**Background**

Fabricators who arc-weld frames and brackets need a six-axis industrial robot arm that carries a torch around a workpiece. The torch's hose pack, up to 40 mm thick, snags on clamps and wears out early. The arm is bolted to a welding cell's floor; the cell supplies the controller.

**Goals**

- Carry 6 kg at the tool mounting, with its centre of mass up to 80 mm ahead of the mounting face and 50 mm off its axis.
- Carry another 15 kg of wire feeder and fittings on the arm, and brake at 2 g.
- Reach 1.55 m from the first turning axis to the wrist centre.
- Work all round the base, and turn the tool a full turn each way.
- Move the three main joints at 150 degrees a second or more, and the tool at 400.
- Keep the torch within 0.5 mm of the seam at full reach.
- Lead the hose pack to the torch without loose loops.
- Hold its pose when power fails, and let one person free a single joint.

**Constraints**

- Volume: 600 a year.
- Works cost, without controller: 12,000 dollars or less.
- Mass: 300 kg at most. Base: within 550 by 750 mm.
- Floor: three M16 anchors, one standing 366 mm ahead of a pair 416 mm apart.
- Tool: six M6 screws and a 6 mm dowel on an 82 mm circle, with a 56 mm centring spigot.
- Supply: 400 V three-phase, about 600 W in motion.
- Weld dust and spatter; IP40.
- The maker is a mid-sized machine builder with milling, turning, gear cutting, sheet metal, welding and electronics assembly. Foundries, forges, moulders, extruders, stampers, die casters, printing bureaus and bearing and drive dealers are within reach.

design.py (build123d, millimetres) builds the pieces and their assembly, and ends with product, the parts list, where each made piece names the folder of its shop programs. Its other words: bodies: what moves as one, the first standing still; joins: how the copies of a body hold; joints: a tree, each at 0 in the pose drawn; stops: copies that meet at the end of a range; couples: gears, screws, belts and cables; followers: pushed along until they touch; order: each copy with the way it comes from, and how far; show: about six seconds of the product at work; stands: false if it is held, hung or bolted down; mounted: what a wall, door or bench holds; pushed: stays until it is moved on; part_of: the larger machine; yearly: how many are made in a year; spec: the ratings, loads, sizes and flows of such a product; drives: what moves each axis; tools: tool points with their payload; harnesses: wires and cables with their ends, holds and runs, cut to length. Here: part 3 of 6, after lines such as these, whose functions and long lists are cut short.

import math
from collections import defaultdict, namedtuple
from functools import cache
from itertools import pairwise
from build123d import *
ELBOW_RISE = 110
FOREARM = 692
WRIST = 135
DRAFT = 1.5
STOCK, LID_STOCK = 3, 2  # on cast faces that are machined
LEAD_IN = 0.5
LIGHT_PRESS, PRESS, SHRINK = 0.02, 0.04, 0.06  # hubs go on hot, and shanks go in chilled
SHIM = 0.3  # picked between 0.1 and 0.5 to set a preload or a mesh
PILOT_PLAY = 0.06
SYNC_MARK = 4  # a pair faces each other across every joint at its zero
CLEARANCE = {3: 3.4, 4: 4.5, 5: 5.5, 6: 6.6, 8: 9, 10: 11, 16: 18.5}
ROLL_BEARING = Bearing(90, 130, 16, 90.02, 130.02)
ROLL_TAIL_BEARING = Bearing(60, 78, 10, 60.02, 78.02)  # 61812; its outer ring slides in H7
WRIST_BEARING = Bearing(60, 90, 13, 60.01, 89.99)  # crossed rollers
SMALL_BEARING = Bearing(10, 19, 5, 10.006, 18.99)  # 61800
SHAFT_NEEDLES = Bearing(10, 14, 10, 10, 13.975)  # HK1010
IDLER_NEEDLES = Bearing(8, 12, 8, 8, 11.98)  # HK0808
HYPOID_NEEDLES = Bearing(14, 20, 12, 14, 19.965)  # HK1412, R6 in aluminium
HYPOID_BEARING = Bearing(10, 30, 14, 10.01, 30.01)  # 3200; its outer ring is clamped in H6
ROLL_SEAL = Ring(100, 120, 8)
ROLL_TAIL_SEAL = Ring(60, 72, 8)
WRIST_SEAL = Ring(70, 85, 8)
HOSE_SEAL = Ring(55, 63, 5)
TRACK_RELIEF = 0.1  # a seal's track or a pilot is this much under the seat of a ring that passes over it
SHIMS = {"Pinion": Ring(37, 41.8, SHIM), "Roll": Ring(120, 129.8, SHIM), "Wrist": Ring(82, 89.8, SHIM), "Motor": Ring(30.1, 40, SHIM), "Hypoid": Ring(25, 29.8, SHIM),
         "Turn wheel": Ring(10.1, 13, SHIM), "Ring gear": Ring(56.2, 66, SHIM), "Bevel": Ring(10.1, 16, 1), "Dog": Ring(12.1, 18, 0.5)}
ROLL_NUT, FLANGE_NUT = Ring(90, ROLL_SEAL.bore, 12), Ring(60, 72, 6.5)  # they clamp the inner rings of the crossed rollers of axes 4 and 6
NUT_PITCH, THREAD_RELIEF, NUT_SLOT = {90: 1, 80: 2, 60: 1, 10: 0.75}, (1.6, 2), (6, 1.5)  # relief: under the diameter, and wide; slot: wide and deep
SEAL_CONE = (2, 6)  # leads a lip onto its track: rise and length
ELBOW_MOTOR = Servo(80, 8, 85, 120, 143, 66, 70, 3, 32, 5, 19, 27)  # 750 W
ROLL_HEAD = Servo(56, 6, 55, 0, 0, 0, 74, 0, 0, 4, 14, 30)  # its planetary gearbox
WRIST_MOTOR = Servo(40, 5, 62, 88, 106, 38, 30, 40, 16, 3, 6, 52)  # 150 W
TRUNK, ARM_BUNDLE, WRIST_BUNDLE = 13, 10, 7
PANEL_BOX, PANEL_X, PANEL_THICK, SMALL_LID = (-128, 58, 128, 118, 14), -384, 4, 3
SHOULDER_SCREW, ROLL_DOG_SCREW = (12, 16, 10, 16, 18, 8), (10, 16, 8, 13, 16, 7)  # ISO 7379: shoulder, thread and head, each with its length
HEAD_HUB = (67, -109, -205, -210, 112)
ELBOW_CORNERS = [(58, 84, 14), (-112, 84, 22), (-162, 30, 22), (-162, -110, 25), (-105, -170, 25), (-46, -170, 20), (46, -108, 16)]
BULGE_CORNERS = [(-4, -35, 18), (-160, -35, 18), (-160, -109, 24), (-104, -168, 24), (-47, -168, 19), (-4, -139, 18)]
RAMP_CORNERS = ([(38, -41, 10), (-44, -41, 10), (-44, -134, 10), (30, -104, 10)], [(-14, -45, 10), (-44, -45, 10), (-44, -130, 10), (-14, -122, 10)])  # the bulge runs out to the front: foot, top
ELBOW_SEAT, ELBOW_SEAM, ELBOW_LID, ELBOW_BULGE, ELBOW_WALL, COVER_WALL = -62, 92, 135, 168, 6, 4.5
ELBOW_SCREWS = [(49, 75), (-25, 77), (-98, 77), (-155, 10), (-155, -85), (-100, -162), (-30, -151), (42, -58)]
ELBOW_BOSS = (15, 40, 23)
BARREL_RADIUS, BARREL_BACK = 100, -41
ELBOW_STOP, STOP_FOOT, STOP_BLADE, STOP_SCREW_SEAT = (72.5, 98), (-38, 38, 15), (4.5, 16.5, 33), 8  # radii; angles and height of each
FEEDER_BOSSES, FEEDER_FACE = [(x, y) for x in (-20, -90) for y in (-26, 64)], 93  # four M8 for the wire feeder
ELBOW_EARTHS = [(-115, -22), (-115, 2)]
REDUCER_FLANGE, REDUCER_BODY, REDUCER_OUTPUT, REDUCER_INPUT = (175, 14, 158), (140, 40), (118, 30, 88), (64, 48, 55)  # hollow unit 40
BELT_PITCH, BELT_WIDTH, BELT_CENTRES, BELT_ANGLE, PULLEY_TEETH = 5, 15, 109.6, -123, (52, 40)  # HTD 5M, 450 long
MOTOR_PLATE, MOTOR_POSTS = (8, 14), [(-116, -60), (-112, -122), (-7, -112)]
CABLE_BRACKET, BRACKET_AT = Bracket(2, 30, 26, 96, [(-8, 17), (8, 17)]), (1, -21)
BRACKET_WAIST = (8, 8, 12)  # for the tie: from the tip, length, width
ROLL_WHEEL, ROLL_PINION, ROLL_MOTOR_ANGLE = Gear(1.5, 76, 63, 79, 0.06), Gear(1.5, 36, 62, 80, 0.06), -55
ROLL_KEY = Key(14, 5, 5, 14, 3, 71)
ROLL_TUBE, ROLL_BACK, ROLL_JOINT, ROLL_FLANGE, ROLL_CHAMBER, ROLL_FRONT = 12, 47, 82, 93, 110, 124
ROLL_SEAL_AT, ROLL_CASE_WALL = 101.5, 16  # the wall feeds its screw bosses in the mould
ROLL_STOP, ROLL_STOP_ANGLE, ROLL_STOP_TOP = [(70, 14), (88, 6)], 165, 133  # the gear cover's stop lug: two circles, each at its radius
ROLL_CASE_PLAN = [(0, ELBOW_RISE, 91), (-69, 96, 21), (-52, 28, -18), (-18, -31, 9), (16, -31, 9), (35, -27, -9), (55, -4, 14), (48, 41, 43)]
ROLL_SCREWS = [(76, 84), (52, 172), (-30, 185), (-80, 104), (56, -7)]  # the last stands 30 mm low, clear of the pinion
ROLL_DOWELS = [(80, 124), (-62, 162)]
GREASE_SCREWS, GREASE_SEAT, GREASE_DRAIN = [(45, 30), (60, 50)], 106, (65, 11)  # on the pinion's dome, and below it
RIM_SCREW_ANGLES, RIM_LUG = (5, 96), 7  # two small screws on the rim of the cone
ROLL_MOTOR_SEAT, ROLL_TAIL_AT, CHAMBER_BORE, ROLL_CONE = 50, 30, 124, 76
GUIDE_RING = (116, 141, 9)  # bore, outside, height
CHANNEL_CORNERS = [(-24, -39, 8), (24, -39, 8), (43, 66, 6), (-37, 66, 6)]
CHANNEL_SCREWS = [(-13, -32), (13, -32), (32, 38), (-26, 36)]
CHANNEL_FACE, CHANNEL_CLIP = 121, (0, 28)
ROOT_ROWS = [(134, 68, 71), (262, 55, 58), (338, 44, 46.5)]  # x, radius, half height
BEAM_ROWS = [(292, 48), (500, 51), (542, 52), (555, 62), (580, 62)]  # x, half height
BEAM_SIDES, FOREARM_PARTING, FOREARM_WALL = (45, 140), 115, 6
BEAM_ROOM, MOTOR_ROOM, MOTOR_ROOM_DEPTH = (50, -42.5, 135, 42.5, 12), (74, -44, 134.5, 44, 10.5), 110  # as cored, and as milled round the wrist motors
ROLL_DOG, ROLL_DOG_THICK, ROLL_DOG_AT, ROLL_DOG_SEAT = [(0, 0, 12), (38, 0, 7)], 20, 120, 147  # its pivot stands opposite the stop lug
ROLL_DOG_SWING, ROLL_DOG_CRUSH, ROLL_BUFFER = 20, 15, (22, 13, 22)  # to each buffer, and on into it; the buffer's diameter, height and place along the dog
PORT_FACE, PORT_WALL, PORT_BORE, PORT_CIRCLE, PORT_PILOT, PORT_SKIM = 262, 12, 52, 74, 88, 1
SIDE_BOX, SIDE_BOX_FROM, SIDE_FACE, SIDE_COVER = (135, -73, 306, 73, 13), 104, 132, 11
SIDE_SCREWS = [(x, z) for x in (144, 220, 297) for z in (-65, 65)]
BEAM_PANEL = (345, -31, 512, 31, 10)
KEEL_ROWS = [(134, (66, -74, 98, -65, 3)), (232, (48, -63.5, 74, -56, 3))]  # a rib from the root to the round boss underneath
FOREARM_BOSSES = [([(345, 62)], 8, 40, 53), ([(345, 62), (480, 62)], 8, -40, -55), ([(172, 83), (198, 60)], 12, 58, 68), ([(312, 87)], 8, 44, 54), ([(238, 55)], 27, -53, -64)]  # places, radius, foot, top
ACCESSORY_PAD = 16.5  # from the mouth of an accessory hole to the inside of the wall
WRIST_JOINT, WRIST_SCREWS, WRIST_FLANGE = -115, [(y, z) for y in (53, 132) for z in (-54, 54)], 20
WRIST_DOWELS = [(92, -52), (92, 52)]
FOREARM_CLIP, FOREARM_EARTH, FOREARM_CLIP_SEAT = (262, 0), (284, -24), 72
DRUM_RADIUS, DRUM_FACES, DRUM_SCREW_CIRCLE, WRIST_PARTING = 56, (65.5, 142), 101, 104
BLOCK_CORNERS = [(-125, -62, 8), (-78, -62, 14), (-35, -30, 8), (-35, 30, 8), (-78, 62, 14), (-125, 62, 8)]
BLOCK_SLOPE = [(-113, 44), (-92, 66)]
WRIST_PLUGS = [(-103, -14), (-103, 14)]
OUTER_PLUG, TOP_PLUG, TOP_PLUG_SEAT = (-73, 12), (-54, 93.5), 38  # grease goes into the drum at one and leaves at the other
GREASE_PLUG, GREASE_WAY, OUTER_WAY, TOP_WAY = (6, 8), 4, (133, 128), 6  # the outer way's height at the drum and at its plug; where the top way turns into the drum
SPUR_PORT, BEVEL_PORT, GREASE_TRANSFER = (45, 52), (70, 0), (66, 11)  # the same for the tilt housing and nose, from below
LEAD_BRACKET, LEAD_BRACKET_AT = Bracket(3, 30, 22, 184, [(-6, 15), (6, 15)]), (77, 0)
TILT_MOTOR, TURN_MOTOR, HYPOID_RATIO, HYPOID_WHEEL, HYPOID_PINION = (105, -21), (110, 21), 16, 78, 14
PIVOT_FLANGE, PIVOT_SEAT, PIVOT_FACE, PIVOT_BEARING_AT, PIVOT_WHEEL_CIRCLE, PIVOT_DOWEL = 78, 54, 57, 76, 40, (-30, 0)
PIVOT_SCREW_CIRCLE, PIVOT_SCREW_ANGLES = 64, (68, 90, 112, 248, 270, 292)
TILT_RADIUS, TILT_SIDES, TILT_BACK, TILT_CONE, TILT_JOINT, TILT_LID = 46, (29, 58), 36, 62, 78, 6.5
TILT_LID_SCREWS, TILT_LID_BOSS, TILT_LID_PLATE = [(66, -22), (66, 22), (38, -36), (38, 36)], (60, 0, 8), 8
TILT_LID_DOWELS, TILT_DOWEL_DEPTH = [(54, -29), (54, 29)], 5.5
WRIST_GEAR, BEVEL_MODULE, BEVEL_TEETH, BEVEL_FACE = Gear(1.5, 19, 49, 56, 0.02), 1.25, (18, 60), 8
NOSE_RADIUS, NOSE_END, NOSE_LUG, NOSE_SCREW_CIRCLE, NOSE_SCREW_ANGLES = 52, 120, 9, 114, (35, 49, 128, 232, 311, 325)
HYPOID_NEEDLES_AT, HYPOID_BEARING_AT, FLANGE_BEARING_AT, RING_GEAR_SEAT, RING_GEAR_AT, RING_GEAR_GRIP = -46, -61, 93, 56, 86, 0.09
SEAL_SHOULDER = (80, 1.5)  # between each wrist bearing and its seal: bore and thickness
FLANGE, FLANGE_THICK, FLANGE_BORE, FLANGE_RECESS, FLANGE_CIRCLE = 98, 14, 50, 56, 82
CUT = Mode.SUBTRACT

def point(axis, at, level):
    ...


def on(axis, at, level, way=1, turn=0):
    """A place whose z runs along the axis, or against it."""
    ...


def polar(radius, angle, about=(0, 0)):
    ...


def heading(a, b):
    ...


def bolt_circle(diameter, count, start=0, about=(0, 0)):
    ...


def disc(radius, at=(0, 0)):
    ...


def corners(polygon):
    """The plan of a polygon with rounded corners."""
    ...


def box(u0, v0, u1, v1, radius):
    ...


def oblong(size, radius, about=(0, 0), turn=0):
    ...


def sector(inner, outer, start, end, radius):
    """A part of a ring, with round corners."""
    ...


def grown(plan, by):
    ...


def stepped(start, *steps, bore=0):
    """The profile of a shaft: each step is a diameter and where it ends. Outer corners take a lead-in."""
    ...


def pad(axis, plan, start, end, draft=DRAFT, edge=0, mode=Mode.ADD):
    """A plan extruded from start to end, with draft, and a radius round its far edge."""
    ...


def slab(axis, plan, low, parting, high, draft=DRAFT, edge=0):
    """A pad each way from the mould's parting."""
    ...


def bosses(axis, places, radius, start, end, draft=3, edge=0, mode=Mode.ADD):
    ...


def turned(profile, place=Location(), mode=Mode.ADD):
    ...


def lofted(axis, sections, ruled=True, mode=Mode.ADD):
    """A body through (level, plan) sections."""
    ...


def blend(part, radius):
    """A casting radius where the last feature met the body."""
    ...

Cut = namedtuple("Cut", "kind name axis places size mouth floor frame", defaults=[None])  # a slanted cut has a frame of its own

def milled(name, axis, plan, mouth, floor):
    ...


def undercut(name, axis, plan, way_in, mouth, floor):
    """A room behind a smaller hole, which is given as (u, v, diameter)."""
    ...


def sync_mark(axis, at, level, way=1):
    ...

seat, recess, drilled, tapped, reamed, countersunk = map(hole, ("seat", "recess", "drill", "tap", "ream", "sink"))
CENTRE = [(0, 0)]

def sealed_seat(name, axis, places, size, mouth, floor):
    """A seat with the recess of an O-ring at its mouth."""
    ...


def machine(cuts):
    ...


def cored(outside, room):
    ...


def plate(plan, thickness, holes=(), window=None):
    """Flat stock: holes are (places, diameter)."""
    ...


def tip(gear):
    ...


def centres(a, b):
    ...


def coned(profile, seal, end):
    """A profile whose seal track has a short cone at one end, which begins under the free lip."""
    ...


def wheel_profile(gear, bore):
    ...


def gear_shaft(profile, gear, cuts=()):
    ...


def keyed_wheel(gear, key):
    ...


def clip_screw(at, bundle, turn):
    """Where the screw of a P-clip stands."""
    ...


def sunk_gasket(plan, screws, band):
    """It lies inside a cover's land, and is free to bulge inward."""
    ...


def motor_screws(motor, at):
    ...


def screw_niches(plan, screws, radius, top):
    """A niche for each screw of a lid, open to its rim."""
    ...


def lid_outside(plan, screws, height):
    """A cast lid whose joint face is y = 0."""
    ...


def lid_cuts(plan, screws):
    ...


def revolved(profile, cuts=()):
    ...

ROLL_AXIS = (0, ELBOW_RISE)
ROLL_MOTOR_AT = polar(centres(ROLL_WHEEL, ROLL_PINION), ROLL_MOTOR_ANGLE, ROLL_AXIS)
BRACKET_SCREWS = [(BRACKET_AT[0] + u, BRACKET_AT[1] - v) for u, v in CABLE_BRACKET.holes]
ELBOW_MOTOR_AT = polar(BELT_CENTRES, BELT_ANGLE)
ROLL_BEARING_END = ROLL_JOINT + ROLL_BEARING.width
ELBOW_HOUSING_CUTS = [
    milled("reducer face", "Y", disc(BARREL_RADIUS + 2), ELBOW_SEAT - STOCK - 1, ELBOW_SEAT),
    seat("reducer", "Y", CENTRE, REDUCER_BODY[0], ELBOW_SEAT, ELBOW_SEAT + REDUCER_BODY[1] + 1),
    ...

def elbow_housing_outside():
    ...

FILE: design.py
@cache
def elbow_housing_rooms():
    with BuildPart() as gear_room:
        pad("X", disc(ROLL_CASE_PLAN[0][2] - ROLL_CASE_WALL, ROLL_AXIS), 90, ROLL_BACK + 9, edge=4)
        pad("X", box(-95, 0, 95, ELBOW_RISE + 12, 1), ROLL_BACK, 92, 0, mode=CUT)
        bosses("X", ROLL_SCREWS + ROLL_DOWELS, 9.5, ROLL_BACK, 92, DRAFT, mode=CUT)
        for at in ROLL_SCREWS[1:3] + ROLL_DOWELS:  # ribs, whose ends clamp the outer ring of the crossed rollers
            pad("X", [(*at, 6), (*polar(50, heading(ROLL_AXIS, at), ROLL_AXIS), 6)], ROLL_BACK, 92, mode=CUT)
    with BuildPart() as room:
        pad("Y", grown(corners(ELBOW_CORNERS), -ELBOW_WALL), ELBOW_SEAM + STOCK + 1, ELBOW_SEAT + 5 + ELBOW_WALL, 1, edge=4)
        pad("Y", disc(88), ELBOW_SEAT, BARREL_BACK, 2, mode=CUT)
        pad("X", disc(46, ROLL_AXIS), 70, ROLL_TUBE, 0, mode=CUT)
        pad("X", disc(42, ROLL_MOTOR_AT), 70, ROLL_MOTOR_SEAT - 14, 0, mode=CUT)
        bosses("Y", ELBOW_SCREWS, 7.5, ELBOW_SEAM + 5, ELBOW_SEAM - 20, 0, mode=CUT)
        bosses("Z", FEEDER_BOSSES, 11, FEEDER_FACE, FEEDER_FACE - 21, mode=CUT)
        bosses("Y", MOTOR_POSTS + ELBOW_EARTHS, 10, ELBOW_SEAT, MOTOR_PLATE[0] + 2, 1, mode=CUT)
        pad("Y", disc(REDUCER_BODY[0] / 2 - STOCK), ELBOW_SEAT + REDUCER_BODY[1] - 2, ELBOW_SEAT - 30, 0)
        pad("Z", corners([(95, -18, 3), (95, 7, 3), (40, 50, 3), (40, 4, 3)]), -25, -3, 0)  # cable passage
        pad("X", box(-17, -10, 4, 40, 6), 40, ROLL_JOINT - 8, 0)
        pad("X", disc(ROLL_HEAD.size / 2 - STOCK, ROLL_MOTOR_AT), 25, 60, 0)
        pad("X", disc(ROLL_HEAD.pilot / 2 - STOCK, ROLL_MOTOR_AT), ROLL_MOTOR_SEAT + STOCK, 95, 0)
        add(gear_room.part)
        turned([(0, ROLL_TUBE - 1), (25, ROLL_TUBE - 1), (28, 23), (33, 23), (36, 64), (57, 64), (57, 95), (0, 95)], on("X", ROLL_AXIS, 0))
    return room.part


def make_elbow_housing():
    with BuildPart() as housing:
        add(cored(elbow_housing_outside(), elbow_housing_rooms()))
        machine(ELBOW_HOUSING_CUTS)
    return housing.part


ELBOW_COVER_DEPTH, ELBOW_BULGE_DEPTH = ELBOW_LID - ELBOW_SEAM, ELBOW_BULGE - ELBOW_SEAM
ELBOW_COVER_CUTS = [*lid_cuts(corners(ELBOW_CORNERS), ELBOW_SCREWS), tapped("accessory hole", "Y", [ELBOW_BOSS[:2]], 6, ELBOW_COVER_DEPTH + 6, ELBOW_COVER_DEPTH)]


@cache
def elbow_cover_outside():
    with BuildPart() as cover:
        pad("Y", corners(ELBOW_CORNERS), -2, ELBOW_COVER_DEPTH, 5, edge=8)
        pad("Y", corners(BULGE_CORNERS), -2, ELBOW_BULGE_DEPTH, 5, edge=8)
        blend(cover, 4)
        bosses("Y", [ELBOW_BOSS[:2]], ELBOW_BOSS[2], ELBOW_COVER_DEPTH - 1, ELBOW_COVER_DEPTH + 6, 25, 1.5)
        blend(cover, 2)
        lofted("Y", zip((ELBOW_COVER_DEPTH - 1, ELBOW_BULGE_DEPTH - 2), map(corners, RAMP_CORNERS)))
        screw_niches(corners(ELBOW_CORNERS), ELBOW_SCREWS, 11.5, ELBOW_BULGE_DEPTH)
    return cover.part


@cache
def elbow_cover_room():
    with BuildPart() as room:
        pad("Y", grown(corners(ELBOW_CORNERS), -COVER_WALL - 1), -STOCK, ELBOW_COVER_DEPTH - COVER_WALL, 5, edge=4)
        pad("Y", grown(corners(BULGE_CORNERS), -COVER_WALL), -STOCK, ELBOW_BULGE_DEPTH - COVER_WALL, 5, edge=4)
        lofted("Y", [(level - COVER_WALL, grown(corners(ramp), -3.5)) for level, ramp in zip((ELBOW_COVER_DEPTH - 1, ELBOW_BULGE_DEPTH - 2), RAMP_CORNERS)])
        bosses("Y", ELBOW_SCREWS, 11.5 + COVER_WALL, ELBOW_BULGE_DEPTH, -4, 2, mode=CUT)
    return room.part


def make_elbow_cover():
    with BuildPart() as cover:
        add(cored(elbow_cover_outside(), elbow_cover_room()))
        machine(ELBOW_COVER_CUTS)
    return cover.part


def make_elbow_gasket():
    return sunk_gasket(corners(ELBOW_CORNERS), ELBOW_SCREWS, 4)


RING_SEAT, RING_HEIGHT = 20, 34
ELBOW_RING_PROFILE = [(REDUCER_FLANGE[0] / 2 + 0.2, 0.4, LEAD_IN), (BARREL_RADIUS, 0.4, LEAD_IN), (BARREL_RADIUS, 19), (BARREL_RADIUS - 6, 27), (68, RING_HEIGHT), (57, RING_HEIGHT, LEAD_IN),
                      (57, REDUCER_OUTPUT[1] + 1), (REDUCER_BODY[0] / 2 + 0.5, REDUCER_OUTPUT[1] + 0.5), (REDUCER_BODY[0] / 2 + 0.5, REDUCER_FLANGE[1], LEAD_IN), (REDUCER_FLANGE[0] / 2 + 0.2, REDUCER_FLANGE[1])]
RING_SCREW_ANGLES = range(90, 330, 60)
STOP_SCREWS, COVERED_SCREWS, RING_SCREWS = ([polar(REDUCER_FLANGE[2] / 2, angle) for angle in angles] for angles in ((-30, 0, 30), range(60, 360, 60), RING_SCREW_ANGLES))
ELBOW_STOP_PLAN = sector(*ELBOW_STOP, *STOP_FOOT[:2], 5.5)
ELBOW_RING_CUTS = [recess("room for the covered screws", "Z", COVERED_SCREWS, 12, REDUCER_FLANGE[1], REDUCER_FLANGE[1] + 7),
                   *(milled("screw pocket", "Z", oblong((36, 30), 7.5, polar(90.5, angle), angle), RING_HEIGHT, RING_SEAT) for angle in RING_SCREW_ANGLES),
                   milled("stop seat", "Z", grown(sector(ELBOW_STOP[0], BARREL_RADIUS + 7, *STOP_FOOT[:2], 5.5), 0.05), RING_HEIGHT, RING_SEAT),
                   drilled("screw holes", "Z", STOP_SCREWS + RING_SCREWS, CLEARANCE[6], RING_SEAT, REDUCER_FLANGE[1] - 1),
                   sync_mark("Z", (-HEAD_HUB[0] - 6, 0), RING_HEIGHT - 1.5)]
ELBOW_STOP_CUTS = [*(milled("shoulder", "Z", sector(ELBOW_STOP[0] - 9, ELBOW_STOP[1] + 9, *angles, 7.5), STOP_BLADE[2], STOP_FOOT[2]) for angles in ((STOP_FOOT[0] - 3, STOP_BLADE[0]), (STOP_BLADE[1], STOP_FOOT[1] + 3))),
                   recess("counterbores", "Z", STOP_SCREWS, 11, STOP_FOOT[2], STOP_SCREW_SEAT), drilled("screw holes", "Z", STOP_SCREWS, CLEARANCE[6], STOP_SCREW_SEAT, -1)]


def make_elbow_ring():
    return revolved(ELBOW_RING_PROFILE, ELBOW_RING_CUTS)


def make_elbow_stop():
    with BuildPart() as stop:
        pad("Z", ELBOW_STOP_PLAN, 0, STOP_BLADE[2], 0)
        machine(ELBOW_STOP_CUTS)
    return stop.part


MOTOR_PLATE_THICK = MOTOR_PLATE[1] - MOTOR_PLATE[0]
MOTOR_PLATE_CUTS = [tapped("motor and bracket screws", "Z", motor_screws(ELBOW_MOTOR, ELBOW_MOTOR_AT) + BRACKET_SCREWS, 5, MOTOR_PLATE_THICK, -2)]


def make_motor_plate():
    with BuildPart() as carrier:
        plate(corners([(-128, -46, 10), (-124, -132, 10), (-60, -140, 20), (-12, -136, 10), (17, -105, 20), (17, -29, 6), (-20, -29, 10), (-40, -46, 10)]), MOTOR_PLATE_THICK,
              [([ELBOW_MOTOR_AT], ELBOW_MOTOR.pilot + 0.3)])
        with BuildSketch():  # slots to tension the belt
            with Locations(*MOTOR_POSTS):
                SlotOverall(CLEARANCE[8] + 4, CLEARANCE[8], rotation=BELT_ANGLE)
        extrude(amount=MOTOR_PLATE_THICK, mode=CUT)
        machine(MOTOR_PLATE_CUTS)
    return carrier.part


def tie_bracket(thick, width, foot, height, holes):
    with BuildPart() as bracket:
        with BuildSketch(Plane.YZ) as section:
            Polygon((0, 0), (foot, 0), (foot, thick), (thick, thick), (thick, height), (0, height), align=None)
            fillet(section.vertices().sort_by_distance((thick, thick, 0))[0], thick)
            fillet(section.vertices().sort_by_distance((0, 0, 0))[0], 2 * thick)
        extrude(amount=width / 2, both=True)
        with BuildSketch(Plane.XZ):  # a waist for the tie
            with Locations((-width / 2, height - BRACKET_WAIST[0]), (width / 2, height - BRACKET_WAIST[0])):
                Rectangle(width - BRACKET_WAIST[2], BRACKET_WAIST[1])
        extrude(amount=-thick, mode=CUT)
        with Locations(*holes):
            Hole(CLEARANCE[5] / 2)
    return bracket.part


def make_cable_bracket():
    return tie_bracket(*CABLE_BRACKET)


RIM_SCREWS = [polar(ROLL_CONE, angle, ROLL_AXIS) for angle in RIM_SCREW_ANGLES]
GEAR_COVER_CUTS = [
    milled("joint face", "X", box(-125, -70, 125, 235, 30), ROLL_JOINT - STOCK - 1, ROLL_JOINT),
    seat("bearing", "X", [ROLL_AXIS], ROLL_BEARING.housing, ROLL_JOINT, ROLL_BEARING_END + SHIM),  # fine-bored
    recess("relief for the inner ring", "X", [ROLL_AXIS], SHIMS["Roll"].bore - 2, ROLL_BEARING_END + SHIM, ROLL_BEARING_END + 1),
    recess("way for the shaft", "X", [ROLL_AXIS], ROLL_SEAL.outside - 4, ROLL_BEARING_END + 1, ROLL_SEAL_AT + 1),
    drilled("screw holes", "X", ROLL_SCREWS, CLEARANCE[8], ROLL_JOINT, ROLL_FLANGE + 2),
    reamed("dowels", "X", ROLL_DOWELS, 6.02, ROLL_JOINT, ROLL_JOINT + 8),
    recess("top of the stop lug", "X", [polar(ROLL_CONE, ROLL_STOP_ANGLE, ROLL_AXIS)], 46, ROLL_STOP_TOP + STOCK, ROLL_STOP_TOP),
    recess("front face", "X", [ROLL_AXIS], GUIDE_RING[1] + 3, ROLL_STOP_TOP + STOCK, ROLL_FRONT),
    recess("faces of the rim lugs", "X", RIM_SCREWS, 44, ROLL_FRONT + STOCK + 1, ROLL_FRONT),
    milled("lid face", "X", [(-24, -34, 11), (24, -34, 11), (57, 49, 11), (*ROLL_AXIS, -GUIDE_RING[1] / 2), (-52, 45, 11)], ROLL_FRONT + STOCK + 1, CHANNEL_FACE),
    seat("cable chamber", "X", [ROLL_AXIS], CHAMBER_BORE, ROLL_FRONT, ROLL_CHAMBER),
    seat("seal", "X", [ROLL_AXIS], ROLL_SEAL.outside, ROLL_CHAMBER, ROLL_SEAL_AT),
    milled("sync mark", "X", oblong((SYNC_MARK + 1, 12), 2, (0, ELBOW_RISE + ROLL_CONE - 1)), ROLL_FRONT, ROLL_FRONT - 4),
    milled("cable channel", "X", box(-17, 8, 25, 62, 7.5), ROLL_FRONT, ROLL_CHAMBER),
    recess("screw seats", "X", ROLL_SCREWS, 17, ROLL_FLANGE + 4, ROLL_FLANGE),
    tapped("lid screws", "X", CHANNEL_SCREWS, 4, CHANNEL_FACE, CHANNEL_FACE - 9),
    recess("grease screw seats", "X", GREASE_SCREWS, 15, ROLL_FRONT, GREASE_SEAT),
    tapped("grease screws", "X", GREASE_SCREWS, 6, GREASE_SEAT, ROLL_JOINT - 2),
    recess("drain seat", "X", [GREASE_DRAIN], 15, GREASE_SEAT + STOCK, ROLL_FLANGE),
    tapped("grease drain", "X", [GREASE_DRAIN], 6, ROLL_FLANGE, ROLL_JOINT - 2),
    tapped("rim screws", "X", RIM_SCREWS, 4, ROLL_FRONT, ROLL_FRONT - 9.5),
    tapped("clip screw", "X", [clip_screw(CHANNEL_CLIP, WRIST_BUNDLE, 0)], 5, ROLL_CHAMBER, ROLL_CHAMBER - 9)]


@cache
def gear_cover_outside():
    with BuildPart() as cover:
        pad("X", ROLL_CASE_PLAN, ROLL_JOINT - STOCK, ROLL_FLANGE + 2, 3, edge=3)
        pad("X", disc(ROLL_CONE, ROLL_AXIS), ROLL_JOINT + 2, ROLL_FRONT + STOCK, 7)
        blend(cover, 4)
        for angle in (15, 81, 148):  # buttresses between the screws
            pad("X", oblong((40, 54), 17, polar(67, angle, ROLL_AXIS), angle), ROLL_FLANGE, ROLL_FRONT - 4, 18, edge=3)
        pad("X", disc(33, ROLL_MOTOR_AT), ROLL_FLANGE, GREASE_SEAT + 2, 20, edge=4)
        pad("X", oblong((13, 14), 2, (0, ELBOW_RISE + ROLL_CONE - 6)), ROLL_FLANGE, ROLL_FRONT + STOCK, 1.2)
        bosses("X", RIM_SCREWS, RIM_LUG, ROLL_FLANGE, ROLL_FRONT + STOCK, DRAFT)
        pad("X", [(*polar(r, ROLL_STOP_ANGLE, ROLL_AXIS), radius) for r, radius in ROLL_STOP], ROLL_JOINT - STOCK, ROLL_STOP_TOP + 2, 1.2)
        pad("X", grown(corners(CHANNEL_CORNERS), 1), ROLL_JOINT - STOCK, ROLL_FRONT + STOCK, 1.2)
        bosses("X", ROLL_SCREWS, 11, ROLL_FRONT + 5, ROLL_FLANGE + 2.5, 3, mode=CUT)
    return cover.part


@cache
def gear_cover_room():
    with BuildPart() as room:
        turned([(0, 60), (61, 60), (62, ROLL_JOINT - STOCK), (62, ROLL_BEARING_END - STOCK), (55, ROLL_BEARING_END - STOCK), (55, ROLL_CHAMBER + STOCK),
                (59, ROLL_CHAMBER + STOCK), (57, 150), (0, 150)], on("X", ROLL_AXIS, 0))
        slab("X", box(-17, -26, 19, 17, 8), 60, ROLL_JOINT - STOCK, 150, 1)
    return room.part


def make_gear_cover():
    with BuildPart() as cover:
        add(cored(gear_cover_outside(), gear_cover_room()))
        machine(GEAR_COVER_CUTS)
    return cover.part


GUIDE_RING_PROFILE = stepped(-4, (CHAMBER_BORE + 2 * PRESS, 0), GUIDE_RING[1:], bore=GUIDE_RING[0])


def make_guide_ring():
    return revolved(GUIDE_RING_PROFILE)


def make_channel_lid():
    with BuildPart() as lid:
        plate(corners(CHANNEL_CORNERS), SMALL_LID, [(CHANNEL_SCREWS, CLEARANCE[4]), ([ROLL_AXIS], GUIDE_RING[1] + 1)])
    return lid.part


PORT_SEAT = PORT_FACE - PORT_WALL
PORT_SCREWS, PORT_DOWEL = bolt_circle(PORT_CIRCLE, 8, 22.5), (PORT_CIRCLE / 2, 0)
ROLL_TRACK, ROLL_THREAD = ROLL_TAIL_SEAL.bore - TRACK_RELIEF, (ROLL_BEARING_END + 1, ROLL_BEARING_END + ROLL_NUT.width)
ROLL_SHAFT_PROFILE = [(PORT_BORE / 2, ROLL_TAIL_AT - 13, LEAD_IN), (ROLL_TRACK / 2 - SEAL_CONE[0], ROLL_TAIL_AT - 13), (ROLL_TRACK / 2, ROLL_TAIL_AT - 13 + SEAL_CONE[1]), (ROLL_TRACK / 2, ROLL_TAIL_AT - 1),
                      *stepped(0, (ROLL_TRACK, ROLL_TAIL_AT), (ROLL_TAIL_BEARING.journal, ROLL_TAIL_AT + ROLL_TAIL_BEARING.width), (66, ROLL_WHEEL.low), (tip(ROLL_WHEEL), ROLL_WHEEL.high), (100, ROLL_JOINT),
                               (ROLL_BEARING.journal, ROLL_THREAD[0] - THREAD_RELIEF[1]), (ROLL_NUT.bore - THREAD_RELIEF[0], ROLL_THREAD[0]), (ROLL_NUT.bore, ROLL_THREAD[1]),
                               (63, PORT_SEAT - 14), (PORT_PILOT - PILOT_PLAY, PORT_SEAT), bore=PORT_BORE)[3:]]
ROLL_NUT_PROFILE = [(ROLL_NUT.bore / 2, 0), (ROLL_NUT.outside / 2, 0, LEAD_IN), (ROLL_NUT.outside / 2, ROLL_NUT.width - 3), (ROLL_NUT.outside / 2 - 1.2, ROLL_NUT.width), (ROLL_NUT.bore / 2, ROLL_NUT.width)]
ROLL_SHAFT_CUTS = [tapped("forearm screws", "Z", PORT_SCREWS, 8, PORT_SEAT, PORT_SEAT - 17), reamed("dowel", "Z", [PORT_DOWEL], 6, PORT_SEAT, PORT_SEAT - 9)]


def make_roll_shaft():
    return gear_shaft(ROLL_SHAFT_PROFILE, ROLL_WHEEL, ROLL_SHAFT_CUTS)


def nut_slots(ring):
    return [milled("spanner slot", "Z", [(*polar(d / 2, angle), NUT_SLOT[0] / 2) for d in (ring.bore - 3, ring.outside + 2)], ring.width, ring.width - NUT_SLOT[1]) for angle in range(0, 360, 90)]


def make_roll_nut():
    """Its ground outside is the track of the front seal."""
    return revolved(ROLL_NUT_PROFILE, nut_slots(ROLL_NUT))


def make_roll_pinion():
    return keyed_wheel(ROLL_PINION, ROLL_KEY)


# ======== Forearm
BEAM_END = FOREARM + WRIST_JOINT
ROOT, ROLL_DOG_PIVOT = ROOT_ROWS[0][0], polar(-ROLL_DOG_AT, ROLL_STOP_ANGLE)
(*_, DOG_EYE), (DOG_REACH, _, DOG_TIP) = ROLL_DOG
DOG_FLANK = math.degrees(math.acos((DOG_EYE - DOG_TIP) / DOG_REACH))
ROLL_BUFFERS = [polar(ROLL_BUFFER[2], outward - side * 90, polar(DOG_EYE + ROLL_BUFFER[0] / 2, outward, ROLL_DOG_PIVOT)) for side in (-1, 1) for outward in [ROLL_STOP_ANGLE + side * (ROLL_DOG_SWING + DOG_FLANK)]]
DOG_ENDS = [(*polar(DOG_REACH + 0.02, ROLL_STOP_ANGLE + side * (ROLL_DOG_SWING + ROLL_DOG_CRUSH), ROLL_DOG_PIVOT), DOG_TIP + 0.5) for side in (-1, 1)]
DOG_POCKET = [(*ROLL_DOG_PIVOT, DOG_EYE + 0.5), DOG_ENDS[0], (*ROLL_DOG_PIVOT, DOG_REACH + DOG_TIP + 0.5), DOG_ENDS[1]]
DOG_SCREW_SEAT = ROLL_DOG_SEAT + 3
FOREARM_CUTS = [
    milled("root face", "X", box(-95, -100, 160, 100, 30), ROOT - STOCK, ROOT),
    milled("dog pocket", "X", DOG_POCKET, ROOT, ROLL_DOG_SEAT),
    recess("buffer pockets", "X", ROLL_BUFFERS, ROLL_BUFFER[0] - 0.5, ROOT, ROLL_DOG_SEAT),
    recess("seat of the dog screw", "X", [ROLL_DOG_PIVOT], ROLL_DOG_SCREW[0] + 0.1, ROLL_DOG_SEAT, DOG_SCREW_SEAT),
    tapped("dog screw", "X", [ROLL_DOG_PIVOT], ROLL_DOG_SCREW[2], DOG_SCREW_SEAT, DOG_SCREW_SEAT + ROLL_DOG_SCREW[3] + 2),
    seat("shaft pilot", "X", CENTRE, PORT_PILOT, PORT_SEAT - 4, PORT_SEAT),
    recess("port", "X", CENTRE, PORT_BORE, PORT_SEAT, PORT_FACE + 1),
    drilled("port screws", "X", PORT_SCREWS, CLEARANCE[8], PORT_SEAT, PORT_FACE + 1),
    undercut("port screw face", "X", disc(PORT_PILOT / 2 + 1), (0, 0, PORT_BORE), PORT_FACE - PORT_SKIM, PORT_FACE - PORT_SKIM + 5),
    reamed("port dowel", "X", [PORT_DOWEL], 6.02, PORT_SEAT, PORT_FACE + 1),
    milled("sync mark", "X", oblong((SYNC_MARK + 1, 12), 2, (0, ROOT_ROWS[0][1] + 4)), ROOT - 1, ROOT + 8),
    milled("wrist face", "X", box(15, -90, 170, 90, 26), BEAM_END + STOCK + 1, BEAM_END),
    milled("room for the motors", "X", box(*MOTOR_ROOM), BEAM_END, BEAM_END - MOTOR_ROOM_DEPTH),
    drilled("wrist screws", "X", WRIST_SCREWS, CLEARANCE[6], BEAM_END, BEAM_END - WRIST_FLANGE - 1),
    reamed("wrist dowels", "X", WRIST_DOWELS, 6, BEAM_END, BEAM_END - 9),
    milled("side cover face", "Y", grown(box(*SIDE_BOX), 1.5), BEAM_SIDES[1] + 1, SIDE_FACE),
    tapped("side cover screws", "Y", SIDE_SCREWS, 6, SIDE_FACE, SIDE_FACE - 13),
    *(tapped("accessory holes", "Z", places, 6, top, top - math.copysign(9.5, top)) for places, radius, _, top in FOREARM_BOSSES if radius < 10),
    recess("earth seat", "Y", [FOREARM_EARTH], 21, FOREARM_CLIP_SEAT + STOCK, FOREARM_CLIP_SEAT),
    tapped("clip and earth screws", "Y", [clip_screw(FOREARM_CLIP, WRIST_BUNDLE, 90), FOREARM_EARTH], 5, FOREARM_CLIP_SEAT, FOREARM_CLIP_SEAT - 9),
    *(milled("screw niche", "Y", oblong((48, 30), 3.5, (BEAM_END - WRIST_FLANGE - 24, z + math.copysign(6, z))), y + side * 10, y - side * 6)
      for y, z in WRIST_SCREWS for side in [math.copysign(1, y - FOREARM_PARTING)])]


def root_plan(radius, half, wall=0):
    return [(0, 0, radius - wall), (FOREARM_PARTING, 10 - half, 10 - wall), (FOREARM_PARTING, half - 10, 10 - wall)]


def beam_plan(half):
    inner, outer = BEAM_SIDES
    radius = 8 if half > 55 else 15
    return corners([(inner, 1.5 - half, radius), (FOREARM_PARTING, -half, 30), (outer, 0.6 - half, radius), (outer, half - 0.6, radius), (FOREARM_PARTING, half, 30), (inner, half - 1.5, radius)])


@cache
def forearm_outside():
    with BuildPart() as arm:
        lofted("X", [(x, root_plan(radius, half)) for x, radius, half in ROOT_ROWS])
        pad("X", root_plan(*ROOT_ROWS[0][1:]), ROOT, ROOT - LID_STOCK, 0)
        pad("Z", box(PORT_FACE + 4, -150, 450, BEAM_SIDES[0] + 0.5, 48), -80, 80, 0, mode=CUT)  # open side for the hose
        pad("X", [(0, 0, BEAM_SIDES[0]), (-80, 0, BEAM_SIDES[0] + 6)], 345, PORT_FACE, 0, mode=CUT)
        lofted("X", [(x, beam_plan(half)) for x, half in BEAM_ROWS])
        pad("Y", box(*SIDE_BOX), FOREARM_PARTING, SIDE_BOX_FROM, 3, edge=5)
        pad("Y", box(*SIDE_BOX), FOREARM_PARTING, SIDE_FACE + STOCK)
        pad("Y", box(*BEAM_PANEL), BEAM_SIDES[1] - 1, BEAM_SIDES[1] + 3, 30, edge=1.5)
        blend(arm, 2)
        lofted("X", [(x, box(*section)) for x, section in KEEL_ROWS])
        for boss in FOREARM_BOSSES:
            bosses("Z", *boss, 8, 1.5)
        for places, radius, foot, top in FOREARM_BOSSES[2::2]:  # raised crowns
            bosses("Z", places, radius - 4, foot, top + math.copysign(1.2, top), 1, 0.6)
        for side in (1, -1):
            pad("X", disc(8, polar(50, 180 + side * 45)), PORT_FACE + 3, PORT_FACE - 20, 5, edge=3)
    return arm.part


@cache
def forearm_room():
    with BuildPart() as room:
        lofted("X", [(141, root_plan(67, 70, FOREARM_WALL)), (PORT_SEAT - 4, root_plan(56.5, 59.5, FOREARM_WALL))])
        pad("X", disc(GUIDE_RING[0] / 2 + 1), 145, 105, 0)
        pad("X", disc(PORT_BORE / 2 - STOCK), 240, PORT_FACE + 20, 0)
        lofted("X", [(240, box(52, -40, 128, 40, 12)), (335, box(51, -40, 128, 40, 12)), (440, box(*BEAM_ROOM)), (BEAM_END + 30, box(*BEAM_ROOM))])
        pad("Y", grown(box(*SIDE_BOX), -8), SIDE_FACE + 12, SIDE_BOX_FROM + FOREARM_WALL, 0, edge=3)
        bosses("Y", SIDE_SCREWS, 8, SIDE_BOX_FROM, SIDE_FACE + 15, 0, mode=CUT)
        bosses("Y", [clip_screw(FOREARM_CLIP, WRIST_BUNDLE, 90)], 8.5, 48, FOREARM_CLIP_SEAT, mode=CUT)
        bosses("Y", [FOREARM_EARTH], 9, 48, FOREARM_CLIP_SEAT + 1.5, mode=CUT)
        pad("X", grown(DOG_POCKET, 4), ROOT, ROLL_DOG_SEAT + FOREARM_WALL, 0, mode=CUT)
        bosses("X", ROLL_BUFFERS, ROLL_BUFFER[0] / 2 + FOREARM_WALL, ROOT, ROLL_DOG_SEAT + FOREARM_WALL, 0, mode=CUT)
        bosses("X", [ROLL_DOG_PIVOT], 10, ROOT, DOG_SCREW_SEAT + 23, mode=CUT)
        for places, radius, _, top in FOREARM_BOSSES:
            if radius < 10:  # pads keep the accessory holes blind
                bosses("Z", places, radius + 2, top, top - math.copysign(ACCESSORY_PAD, top), 8, 1.5, mode=CUT)
    return room.part


def make_forearm():
    with BuildPart() as arm:
        add(cored(forearm_outside(), forearm_room()))
        machine(FOREARM_CUTS)
    return arm.part


ROLL_DOG_CUTS = [recess("counterbore", "Z", CENTRE, ROLL_DOG_SCREW[4] + 1, ROLL_DOG_THICK, ROLL_DOG_THICK - ROLL_DOG_SCREW[5] - 0.2), drilled("pivot hole", "Z", CENTRE, ROLL_DOG_SCREW[0] + 0.2, ROLL_DOG_THICK, -0.5)]


def make_roll_dog():
    """The gear cover's lug swings it against a buffer from either side, 3.5 degrees past the range of axis 4. An overrun of 9 J squeezes the buffer by 5 mm with 3.5 kN."""
    with BuildPart() as dog:
        plate(ROLL_DOG, ROLL_DOG_THICK)
        machine(ROLL_DOG_CUTS)
    return dog.part


def make_roll_buffer():
    with BuildPart() as buffer:
        pad("Z", disc(ROLL_BUFFER[0] / 2), 0, ROLL_BUFFER[1], 0.5, edge=1)
    return buffer.part


SIDE_COVER_CUTS = lid_cuts(box(*SIDE_BOX), SIDE_SCREWS)


@cache
def side_cover_outside():
    with BuildPart() as cover:
        lid_outside(box(*SIDE_BOX), SIDE_SCREWS, SIDE_COVER)
    return cover.part


@cache
def side_cover_room():
    with BuildPart() as room:
        pad("Y", grown(box(*SIDE_BOX), -8), -STOCK, SIDE_COVER - COVER_WALL, 6, edge=3)
        bosses("Y", SIDE_SCREWS, 14, SIDE_COVER, -4, mode=CUT)
    return room.part


def make_side_cover():
    with BuildPart() as cover:
        add(cored(side_cover_outside(), side_cover_room()))
        machine(SIDE_COVER_CUTS)
    return cover.part


def make_side_gasket():
    return sunk_gasket(box(*SIDE_BOX), SIDE_SCREWS, 5.5)


# ======== Wrist
WRIST_CENTRES = centres(WRIST_GEAR, WRIST_GEAR)
IDLER, BEVEL_SHAFT = (WRIST_CENTRES, 0), (2 * WRIST_CENTRES, 0)
DRUM_SCREWS = bolt_circle(DRUM_SCREW_CIRCLE, 6)
PIVOT_SCREWS = [polar(PIVOT_SCREW_CIRCLE / 2, angle) for angle in PIVOT_SCREW_ANGLES]
PIVOT_WHEEL_SCREWS = bolt_circle(PIVOT_WHEEL_CIRCLE, 6)

NOSE_SCREWS = [polar(NOSE_SCREW_CIRCLE / 2, angle) for angle in NOSE_SCREW_ANGLES]
PIVOT_END = PIVOT_BEARING_AT + WRIST_BEARING.width
PIVOT_SCREW_SEAT = 39
FLANGE_SHOULDER = FLANGE_BEARING_AT + WRIST_BEARING.width
PIVOT_SEAL_AT, FLANGE_SEAL_AT = PIVOT_BEARING_AT - SEAL_SHOULDER[1], NOSE_END - 1 - WRIST_SEAL.width
LEAD_BRACKET_SCREWS = [(LEAD_BRACKET_AT[0] - v, u) for u, v in LEAD_BRACKET.holes]
WAY_MOUTH, WAY_END = point("Y", polar(WRIST_BEARING.outside / 2, heading((0, 0), OUTER_PLUG)), OUTER_WAY[0]), point("Y", OUTER_PLUG, OUTER_WAY[1])  # drilled through the drum's open end
WRIST_HOUSING_CUTS = [
    milled("forearm face", "X", box(15, -90, 170, 90, 26), WRIST_JOINT - STOCK - 1, WRIST_JOINT),
    seat("thrust bearings and motor pilots", "X", [TILT_MOTOR, TURN_MOTOR], HYPOID_BEARING.housing, WRIST_JOINT, HYPOID_BEARING_AT),
    seat("needle bearings", "X", [TILT_MOTOR, TURN_MOTOR], HYPOID_NEEDLES.housing, HYPOID_BEARING_AT, HYPOID_NEEDLES_AT),
    drilled("ways for the pinions", "X", [TILT_MOTOR, TURN_MOTOR], 18, HYPOID_NEEDLES_AT, -30),
    tapped("motor screws", "X", motor_screws(WRIST_MOTOR, TILT_MOTOR) + motor_screws(WRIST_MOTOR, TURN_MOTOR), 3, WRIST_JOINT, WRIST_JOINT + 9),
    tapped("forearm screws", "X", WRIST_SCREWS, 6, WRIST_JOINT, WRIST_JOINT + 15),
    reamed("dowels", "X", WRIST_DOWELS, 6.02, WRIST_JOINT, WRIST_JOINT + 8),
    milled("cover face", "Y", disc(DRUM_RADIUS + 6), DRUM_FACES[1] + STOCK + 1, DRUM_FACES[1]),
    *sealed_seat("bearing", "Y", CENTRE, WRIST_BEARING.housing, DRUM_FACES[1], PIVOT_BEARING_AT),
    recess("way for the pivot", "Y", CENTRE, SEAL_SHOULDER[0], PIVOT_BEARING_AT, PIVOT_SEAL_AT - 1),
    tapped("cover screws", "Y", DRUM_SCREWS, 4, DRUM_FACES[1], DRUM_FACES[1] - 10),
    recess("plug seat", "Y", [OUTER_PLUG], 15, BEAM_SIDES[1] + 1, BEAM_SIDES[1] - 1),
    tapped("outer plug", "Y", [OUTER_PLUG], 6, BEAM_SIDES[1] - 1, BEAM_SIDES[1] - 10.5),
    drilled("outer grease way", "Z", CENTRE, GREASE_WAY, 1, -(WAY_END - WAY_MOUTH).length)._replace(frame=Plane(WAY_MOUTH, z_dir=WAY_MOUTH - WAY_END).location),
    recess("top plug seat", "Z", [TOP_PLUG], 15, TOP_PLUG_SEAT + 15, TOP_PLUG_SEAT),
    tapped("top plug", "Z", [TOP_PLUG], GREASE_PLUG[0], TOP_PLUG_SEAT, TOP_PLUG_SEAT - GREASE_PLUG[1] - 2),
    drilled("top grease way", "Z", [TOP_PLUG], 5, TOP_PLUG_SEAT, TOP_WAY + 4),
    undercut("mouth of the top grease way", "Y", [(0, 0, 16), (TOP_PLUG[0] + 15, TOP_WAY, 16)], (0, 0, 40), TOP_PLUG[1] + 2.5, TOP_PLUG[1] - 2.5),
    tapped("bracket screws", "X", LEAD_BRACKET_SCREWS, 5, WRIST_JOINT, WRIST_JOINT + 10.5),
    milled("pivot face", "Y", disc(DRUM_RADIUS + 6), DRUM_FACES[0] - STOCK - 1, DRUM_FACES[0]),
    seat("seal", "Y", CENTRE, WRIST_SEAL.outside, DRUM_FACES[0], PIVOT_SEAL_AT),
    sync_mark("Z", (0, DRUM_FACES[0] + 18), DRUM_RADIUS + 0.5),
    tapped("blanked holes for a hose guide", "Y", WRIST_PLUGS, 6, BEAM_SIDES[0] + 2, BEAM_SIDES[0] + 16)]


@cache
def wrist_housing_outside():
    with BuildPart() as housing:
        slab("Y", corners(BLOCK_CORNERS), BEAM_SIDES[0], WRIST_PARTING, BEAM_SIDES[1], 1.2, edge=6)
        pad("X", box(0, -90, 180, 90, 5), WRIST_JOINT - STOCK, -140, 0, mode=CUT)
        with BuildSketch():  # room for the tilt housing to swing
            Polygon(*BLOCK_SLOPE, (0, BLOCK_SLOPE[1][1] + 4), (0, 30), (BLOCK_SLOPE[0][0], 30), align=None)
        extrude(amount=70, both=True, mode=CUT)
        pad("Y", disc(DRUM_RADIUS + 1), WRIST_PARTING, DRUM_FACES[1] + STOCK)
        pad("Y", disc(DRUM_RADIUS + 1), WRIST_PARTING, DRUM_FACES[0] + 10, edge=4)
        pad("Y", disc(50), DRUM_FACES[0] + 14, DRUM_FACES[0] - STOCK, 8)
        bosses("Y", WRIST_PLUGS, 8.5, 66, BEAM_SIDES[0] + 2)
        for _, z in WRIST_SCREWS[:2]:
            pad("Y", oblong((24, 14), 4, (WRIST_JOINT + 10, z - math.copysign(0.5, z))), 68, BEAM_SIDES[0] + 1, edge=3)
    return housing.part


@cache
def wrist_housing_room():
    with BuildPart() as room:
        slab("Y", disc(SEAL_SHOULDER[0] / 2 - 2), 40, WRIST_PARTING, 170, 1)
        pad("X", box(70, -40, 83, 40, 6), -140, -66, 0, edge=3)
    return room.part


def make_wrist_housing():
    with BuildPart() as housing:
        add(cored(wrist_housing_outside(), wrist_housing_room()))
        machine(WRIST_HOUSING_CUTS)
    return housing.part


WRIST_COVER_TOP = DRUM_FACES[1] + 4
WRIST_COVER_PROFILE = [(0, WRIST_COVER_TOP + 1), (7.5, WRIST_COVER_TOP + 1), (7.5, WRIST_COVER_TOP), (SMALL_BEARING.housing / 2, WRIST_COVER_TOP), (SMALL_BEARING.housing / 2, WRIST_COVER_TOP - SMALL_BEARING.width),
                       (41, WRIST_COVER_TOP - SMALL_BEARING.width), (41, PIVOT_END + SHIM, LEAD_IN), ((WRIST_BEARING.outside - PILOT_PLAY) / 2, PIVOT_END + SHIM, LEAD_IN),
                       ((WRIST_BEARING.outside - PILOT_PLAY) / 2, DRUM_FACES[1]),
                       (DRUM_RADIUS, DRUM_FACES[1]), (DRUM_RADIUS, WRIST_COVER_TOP, LEAD_IN), (29, WRIST_COVER_TOP), (23, WRIST_COVER_TOP + 4), (0, WRIST_COVER_TOP + 4)]
WRIST_COVER_CUTS = [milled("window for the pinions and the grease", "Z", box(-56, -32, -18, 32, 7.5), PIVOT_END - 1, OUTER_WAY[0] + 3), countersunk("screw holes", "Z", DRUM_SCREWS, 4, WRIST_COVER_TOP, DRUM_FACES[1] - 1)]
PIVOT_PROFILE = [(6, PIVOT_FACE + SHAFT_NEEDLES.width), (SHAFT_NEEDLES.housing / 2, PIVOT_FACE + SHAFT_NEEDLES.width), (SHAFT_NEEDLES.housing / 2, PIVOT_SEAT, 0.3),
                 *coned(stepped(PIVOT_SEAT, (PIVOT_FLANGE - 0.02, DRUM_FACES[0] - 0.5), (WRIST_SEAL.bore, PIVOT_BEARING_AT), (WRIST_BEARING.journal, PIVOT_END - 0.05), (26 - PILOT_PLAY, PIVOT_END + 3), bore=12),
                        WRIST_SEAL, PIVOT_BEARING_AT)[1:]]
PIVOT_CUTS = [tapped("tilt housing screws", "Z", PIVOT_SCREWS, 5, PIVOT_SEAT, PIVOT_SEAT + 10.5), reamed("dowel", "Z", [PIVOT_DOWEL], 6, PIVOT_SEAT, PIVOT_SEAT + 8),
              milled("room for the gears", "Z", [(0, 0, 17), (PIVOT_FLANGE / 2, 0, 17)], PIVOT_SEAT, PIVOT_FACE), tapped("wheel screws", "Z", PIVOT_WHEEL_SCREWS, 4, PIVOT_END, PIVOT_END - 10)]
CENTRE_SHAFT_AT, WRIST_GEAR_BORE = WRIST_COVER_TOP - 100, SMALL_BEARING.bore - 0.025


def make_wrist_cover():
    return revolved(WRIST_COVER_PROFILE, WRIST_COVER_CUTS)


def make_lead_bracket():
    """It reaches past the wrist motors, and holds their leads 70 to 80 mm behind the plugs."""
    return tie_bracket(*LEAD_BRACKET)


def make_pivot():
    return revolved(PIVOT_PROFILE, PIVOT_CUTS)


def make_tilt_wheel_shim():
    with BuildPart() as shim:
        plate(disc(33), SHIM, [(CENTRE, 26.4), (PIVOT_WHEEL_SCREWS, CLEARANCE[4])])
    return shim.part


def make_idler_gear():
    """Its teeth are ground in grades of thickness, and the one that closes both meshes is fitted."""
    return gear_shaft(wheel_profile(WRIST_GEAR, IDLER_NEEDLES.housing), WRIST_GEAR)


def make_wrist_gear():
    return gear_shaft(wheel_profile(WRIST_GEAR, WRIST_GEAR_BORE), WRIST_GEAR)


GEAR_FLOOR = WRIST_GEAR.low - 1
TILT_HOUSING_CUTS = [
    milled("spigot end", "X", disc(56), FLANGE_BEARING_AT + STOCK + 1, FLANGE_BEARING_AT - SHIM),
    Cut("rim", "nose face", "X", disc(84), (0, 0, (WRIST_BEARING.outside - PILOT_PLAY) / 2), FLANGE_BEARING_AT, TILT_JOINT),
    tapped("nose screws", "X", NOSE_SCREWS, 5, TILT_JOINT, TILT_JOINT - 18),
    recess("gear room", "X", CENTRE, 82, FLANGE_BEARING_AT, TILT_CONE),
    milled("pinion room", "X", [(0, 0, 33), (24, -7, 15), (24, 7, 15)], TILT_CONE, TILT_BACK + 7),
    seat("hose seal", "X", CENTRE, HOSE_SEAL.outside, TILT_BACK + 7, TILT_BACK - 1),
    milled("lid face", "Y", box(-80, -80, 110, 80, 26), TILT_SIDES[1] + 5, TILT_SIDES[1]),
    seat("pivot pilot", "Y", CENTRE, PIVOT_FLANGE, TILT_SIDES[1], PIVOT_SEAT),
    reamed("pivot dowel", "Y", [PIVOT_DOWEL], 6.02, PIVOT_SEAT, PIVOT_SEAT - 9),
    sync_mark("Z", (0, PIVOT_SEAT - 4), TILT_RADIUS),
    milled("gear pocket", "Y", [(0, 0, 17), (*BEVEL_SHAFT, 17)], TILT_SIDES[1], GEAR_FLOOR),
    recess("room for the centre shaft", "Y", CENTRE, 14, GEAR_FLOOR, CENTRE_SHAFT_AT - 1),
    seat("pinion bearing", "Y", [BEVEL_SHAFT], SHAFT_NEEDLES.housing, GEAR_FLOOR, 38),
    reamed("idler pin", "Y", [IDLER], IDLER_NEEDLES.bore, GEAR_FLOOR, GEAR_FLOOR - 9),
    drilled("pivot screws", "Y", PIVOT_SCREWS, CLEARANCE[5], PIVOT_SEAT, PIVOT_SCREW_SEAT - 1),
    tapped("lid screws", "Y", TILT_LID_SCREWS, 4, TILT_SIDES[1], TILT_SIDES[1] - 7),
    reamed("lid dowels", "Y", TILT_LID_DOWELS, 4, TILT_SIDES[1], TILT_SIDES[1] - TILT_DOWEL_DEPTH),
    drilled("grease transfer", "Y", [GREASE_TRANSFER], GREASE_WAY, GEAR_FLOOR, GEAR_FLOOR - 11),
    tapped("grease ports", "Z", [SPUR_PORT], GREASE_PLUG[0], -TILT_RADIUS - 2, GREASE_PLUG[1] + 2 - TILT_RADIUS),
    tapped("grease ports", "Z", [BEVEL_PORT], GREASE_PLUG[0], -NOSE_RADIUS - 1, 14 - NOSE_RADIUS),
    drilled("grease ports", "Z", [SPUR_PORT], GREASE_WAY, -TILT_RADIUS - 2, -15),
    recess("pivot screw seats", "Y", PIVOT_SCREWS, 10.5, TILT_SIDES[0] - 1, PIVOT_SCREW_SEAT)]


def nose_lugs(start, end, edge):
    for angle, at in zip(NOSE_SCREW_ANGLES, NOSE_SCREWS):
        pad("X", [(*at, 7.8), (*polar(NOSE_RADIUS - 12, angle), 11)], start, end, 2, edge)
    for pair in (NOSE_SCREW_ANGLES[:2], NOSE_SCREW_ANGLES[-2:]):
        pad("X", disc(6, polar(NOSE_SCREW_CIRCLE / 2, sum(pair) / 2)), start, end - math.copysign(2.5, end - start), 2, edge)


@cache
def tilt_housing_outside():
    with BuildPart() as housing:
        pad("X", box(TILT_SIDES[0] - 1, -TILT_RADIUS - 1.5, TILT_SIDES[1] + 4, TILT_RADIUS + 1.5, 6), TILT_JOINT + STOCK, -TILT_RADIUS - 2, 1)
        pad("Y", [(0, 0, TILT_RADIUS), (120, 0, TILT_RADIUS + 12)], 20, 70, 0, mode=Mode.INTERSECT)
        pad("X", disc(34), -TILT_RADIUS - 4, TILT_BACK, 1, mode=CUT)  # saddle for the hose
        turned([(0, TILT_BACK), (35.5, TILT_BACK), (NOSE_RADIUS - 0.7, TILT_CONE - 4), (NOSE_RADIUS, TILT_JOINT + STOCK), (0, TILT_JOINT + STOCK)], on("X", (0, 0), 0))
        nose_lugs(TILT_JOINT + STOCK, TILT_CONE - 3, 2)
        pad("X", disc(48), TILT_JOINT, FLANGE_BEARING_AT + STOCK, 2)
    return housing.part


@cache
def tilt_housing_room():
    return on("X", (0, 0), 0) * revolved([(0, 15), (26, 15), (29, TILT_CONE + STOCK), (38, TILT_CONE + STOCK), (38.5, TILT_JOINT + STOCK), (37, 120), (0, 120)])


def make_tilt_housing():
    with BuildPart() as housing:
        add(cored(tilt_housing_outside(), tilt_housing_room()))
        machine(TILT_HOUSING_CUTS)
    return housing.part


TILT_LID_PLAN = [(0, 0, TILT_RADIUS), (TILT_JOINT - 12, 12 - TILT_RADIUS, 11), (TILT_JOINT - 12, TILT_RADIUS - 12, 11)]
TILT_LID_CUTS = [recess("round the pivot", "Z", CENTRE, PIVOT_FLANGE + 0.2, 0, TILT_LID + 1), seat("pinion bearing", "Z", [BEVEL_SHAFT], SMALL_BEARING.housing, 0, 4),
                 recess("shaft relief", "Z", [BEVEL_SHAFT], 15, 4, 4.7), reamed("dowels", "Z", TILT_LID_DOWELS, 4.02, 0, TILT_LID + 0.5), countersunk("screw holes", "Z", TILT_LID_SCREWS, 4, TILT_LID, -1)]


def make_tilt_lid():
    with BuildPart() as lid:
        plate(TILT_LID_PLAN, TILT_LID)
        plate([TILT_LID_BOSS], TILT_LID_PLATE)
        machine(TILT_LID_CUTS)
    return lid.part


NOSE_CUTS = [
    milled("joint face", "X", disc(76), TILT_JOINT - STOCK - 1, TILT_JOINT),
    *sealed_seat("bearing", "X", CENTRE, WRIST_BEARING.housing, TILT_JOINT, FLANGE_SHOULDER),
    recess("way for the flange", "X", CENTRE, SEAL_SHOULDER[0], FLANGE_SHOULDER, FLANGE_SEAL_AT + 1),
    drilled("screw holes", "X", NOSE_SCREWS, CLEARANCE[5], TILT_JOINT, TILT_JOINT + NOSE_LUG + 1),
    milled("front face", "X", disc(62), NOSE_END + STOCK + 1, NOSE_END),
    seat("seal", "X", CENTRE, WRIST_SEAL.outside, NOSE_END, FLANGE_SEAL_AT),
    sync_mark("Z", (NOSE_END - 5, 0), NOSE_RADIUS - 1),
    recess("screw seats", "X", NOSE_SCREWS, 10.5, TILT_JOINT + NOSE_LUG + STOCK, TILT_JOINT + NOSE_LUG)]


@cache
def nose_outside():
    with BuildPart() as nose:
        pad("X", disc(NOSE_RADIUS), TILT_JOINT - STOCK, NOSE_END + STOCK, 2)
        nose_lugs(TILT_JOINT - STOCK, TILT_JOINT + NOSE_LUG + 2, 1.5)
        for angle in (-24, 24):  # ribs
            pad("X", disc(5, polar(NOSE_RADIUS - 2.5, angle)), TILT_JOINT - STOCK, NOSE_END - 1, 2, edge=2)
    return nose.part


@cache
def nose_room():
    with BuildPart() as room:
        slab("X", disc(SEAL_SHOULDER[0] / 2 - 2), 55, TILT_JOINT - STOCK, 145, 1)
    return room.part


def make_nose():
    with BuildPart() as nose:
        add(cored(nose_outside(), nose_room()))
        machine(NOSE_CUTS)
    return nose.part


FLANGE_THREAD = (RING_GEAR_AT, FLANGE_BEARING_AT - 1)
FLANGE_NUT_PROFILE = [(FLANGE_NUT.bore / 2, 0), (FLANGE_NUT.outside / 2, 0, LEAD_IN), (FLANGE_NUT.outside / 2, FLANGE_NUT.width, LEAD_IN), (FLANGE_NUT.bore / 2, FLANGE_NUT.width)]
TOOL_FLANGE_STEPS = stepped(TILT_BACK, (HOSE_SEAL.bore, 62), (RING_GEAR_SEAT + RING_GEAR_GRIP, RING_GEAR_AT), (FLANGE_NUT.bore, FLANGE_THREAD[1]), (FLANGE_NUT.bore - THREAD_RELIEF[0], FLANGE_THREAD[1] + THREAD_RELIEF[1]),
                            (WRIST_BEARING.journal, FLANGE_SHOULDER), (WRIST_SEAL.bore, WRIST - FLANGE_THICK), (FLANGE, WRIST), bore=FLANGE_BORE)
TOOL_FLANGE_PROFILE = [*coned(coned(TOOL_FLANGE_STEPS, HOSE_SEAL, TILT_BACK), WRIST_SEAL, FLANGE_SHOULDER)[:-1],
                       (FLANGE_RECESS / 2, WRIST, LEAD_IN), (FLANGE_RECESS / 2, WRIST - 6), (FLANGE_BORE / 2, WRIST - 6, LEAD_IN)]
TOOL_FLANGE_CUTS = [tapped("tool screws", "Z", bolt_circle(FLANGE_CIRCLE, 6), 6, WRIST, WRIST - 9), reamed("tool dowel", "Z", [polar(FLANGE_CIRCLE / 2, 90)], 6, WRIST, WRIST - 8),
                    sync_mark("Y", (0, WRIST - FLANGE_THICK + 4), FLANGE / 2)]


def make_tool_flange():
    return revolved(TOOL_FLANGE_PROFILE, TOOL_FLANGE_CUTS)


def make_flange_nut():
    return revolved(FLANGE_NUT_PROFILE, nut_slots(FLANGE_NUT))


# ======== Bought parts
def hexagon(across_flats, low, high, mode=Mode.ADD):
    with BuildSketch(Plane.XY.offset(low)) as flats:
        RegularPolygon(across_flats / 2, 6, major_radius=False)
    extrude(flats.sketch, high - low, mode=mode)
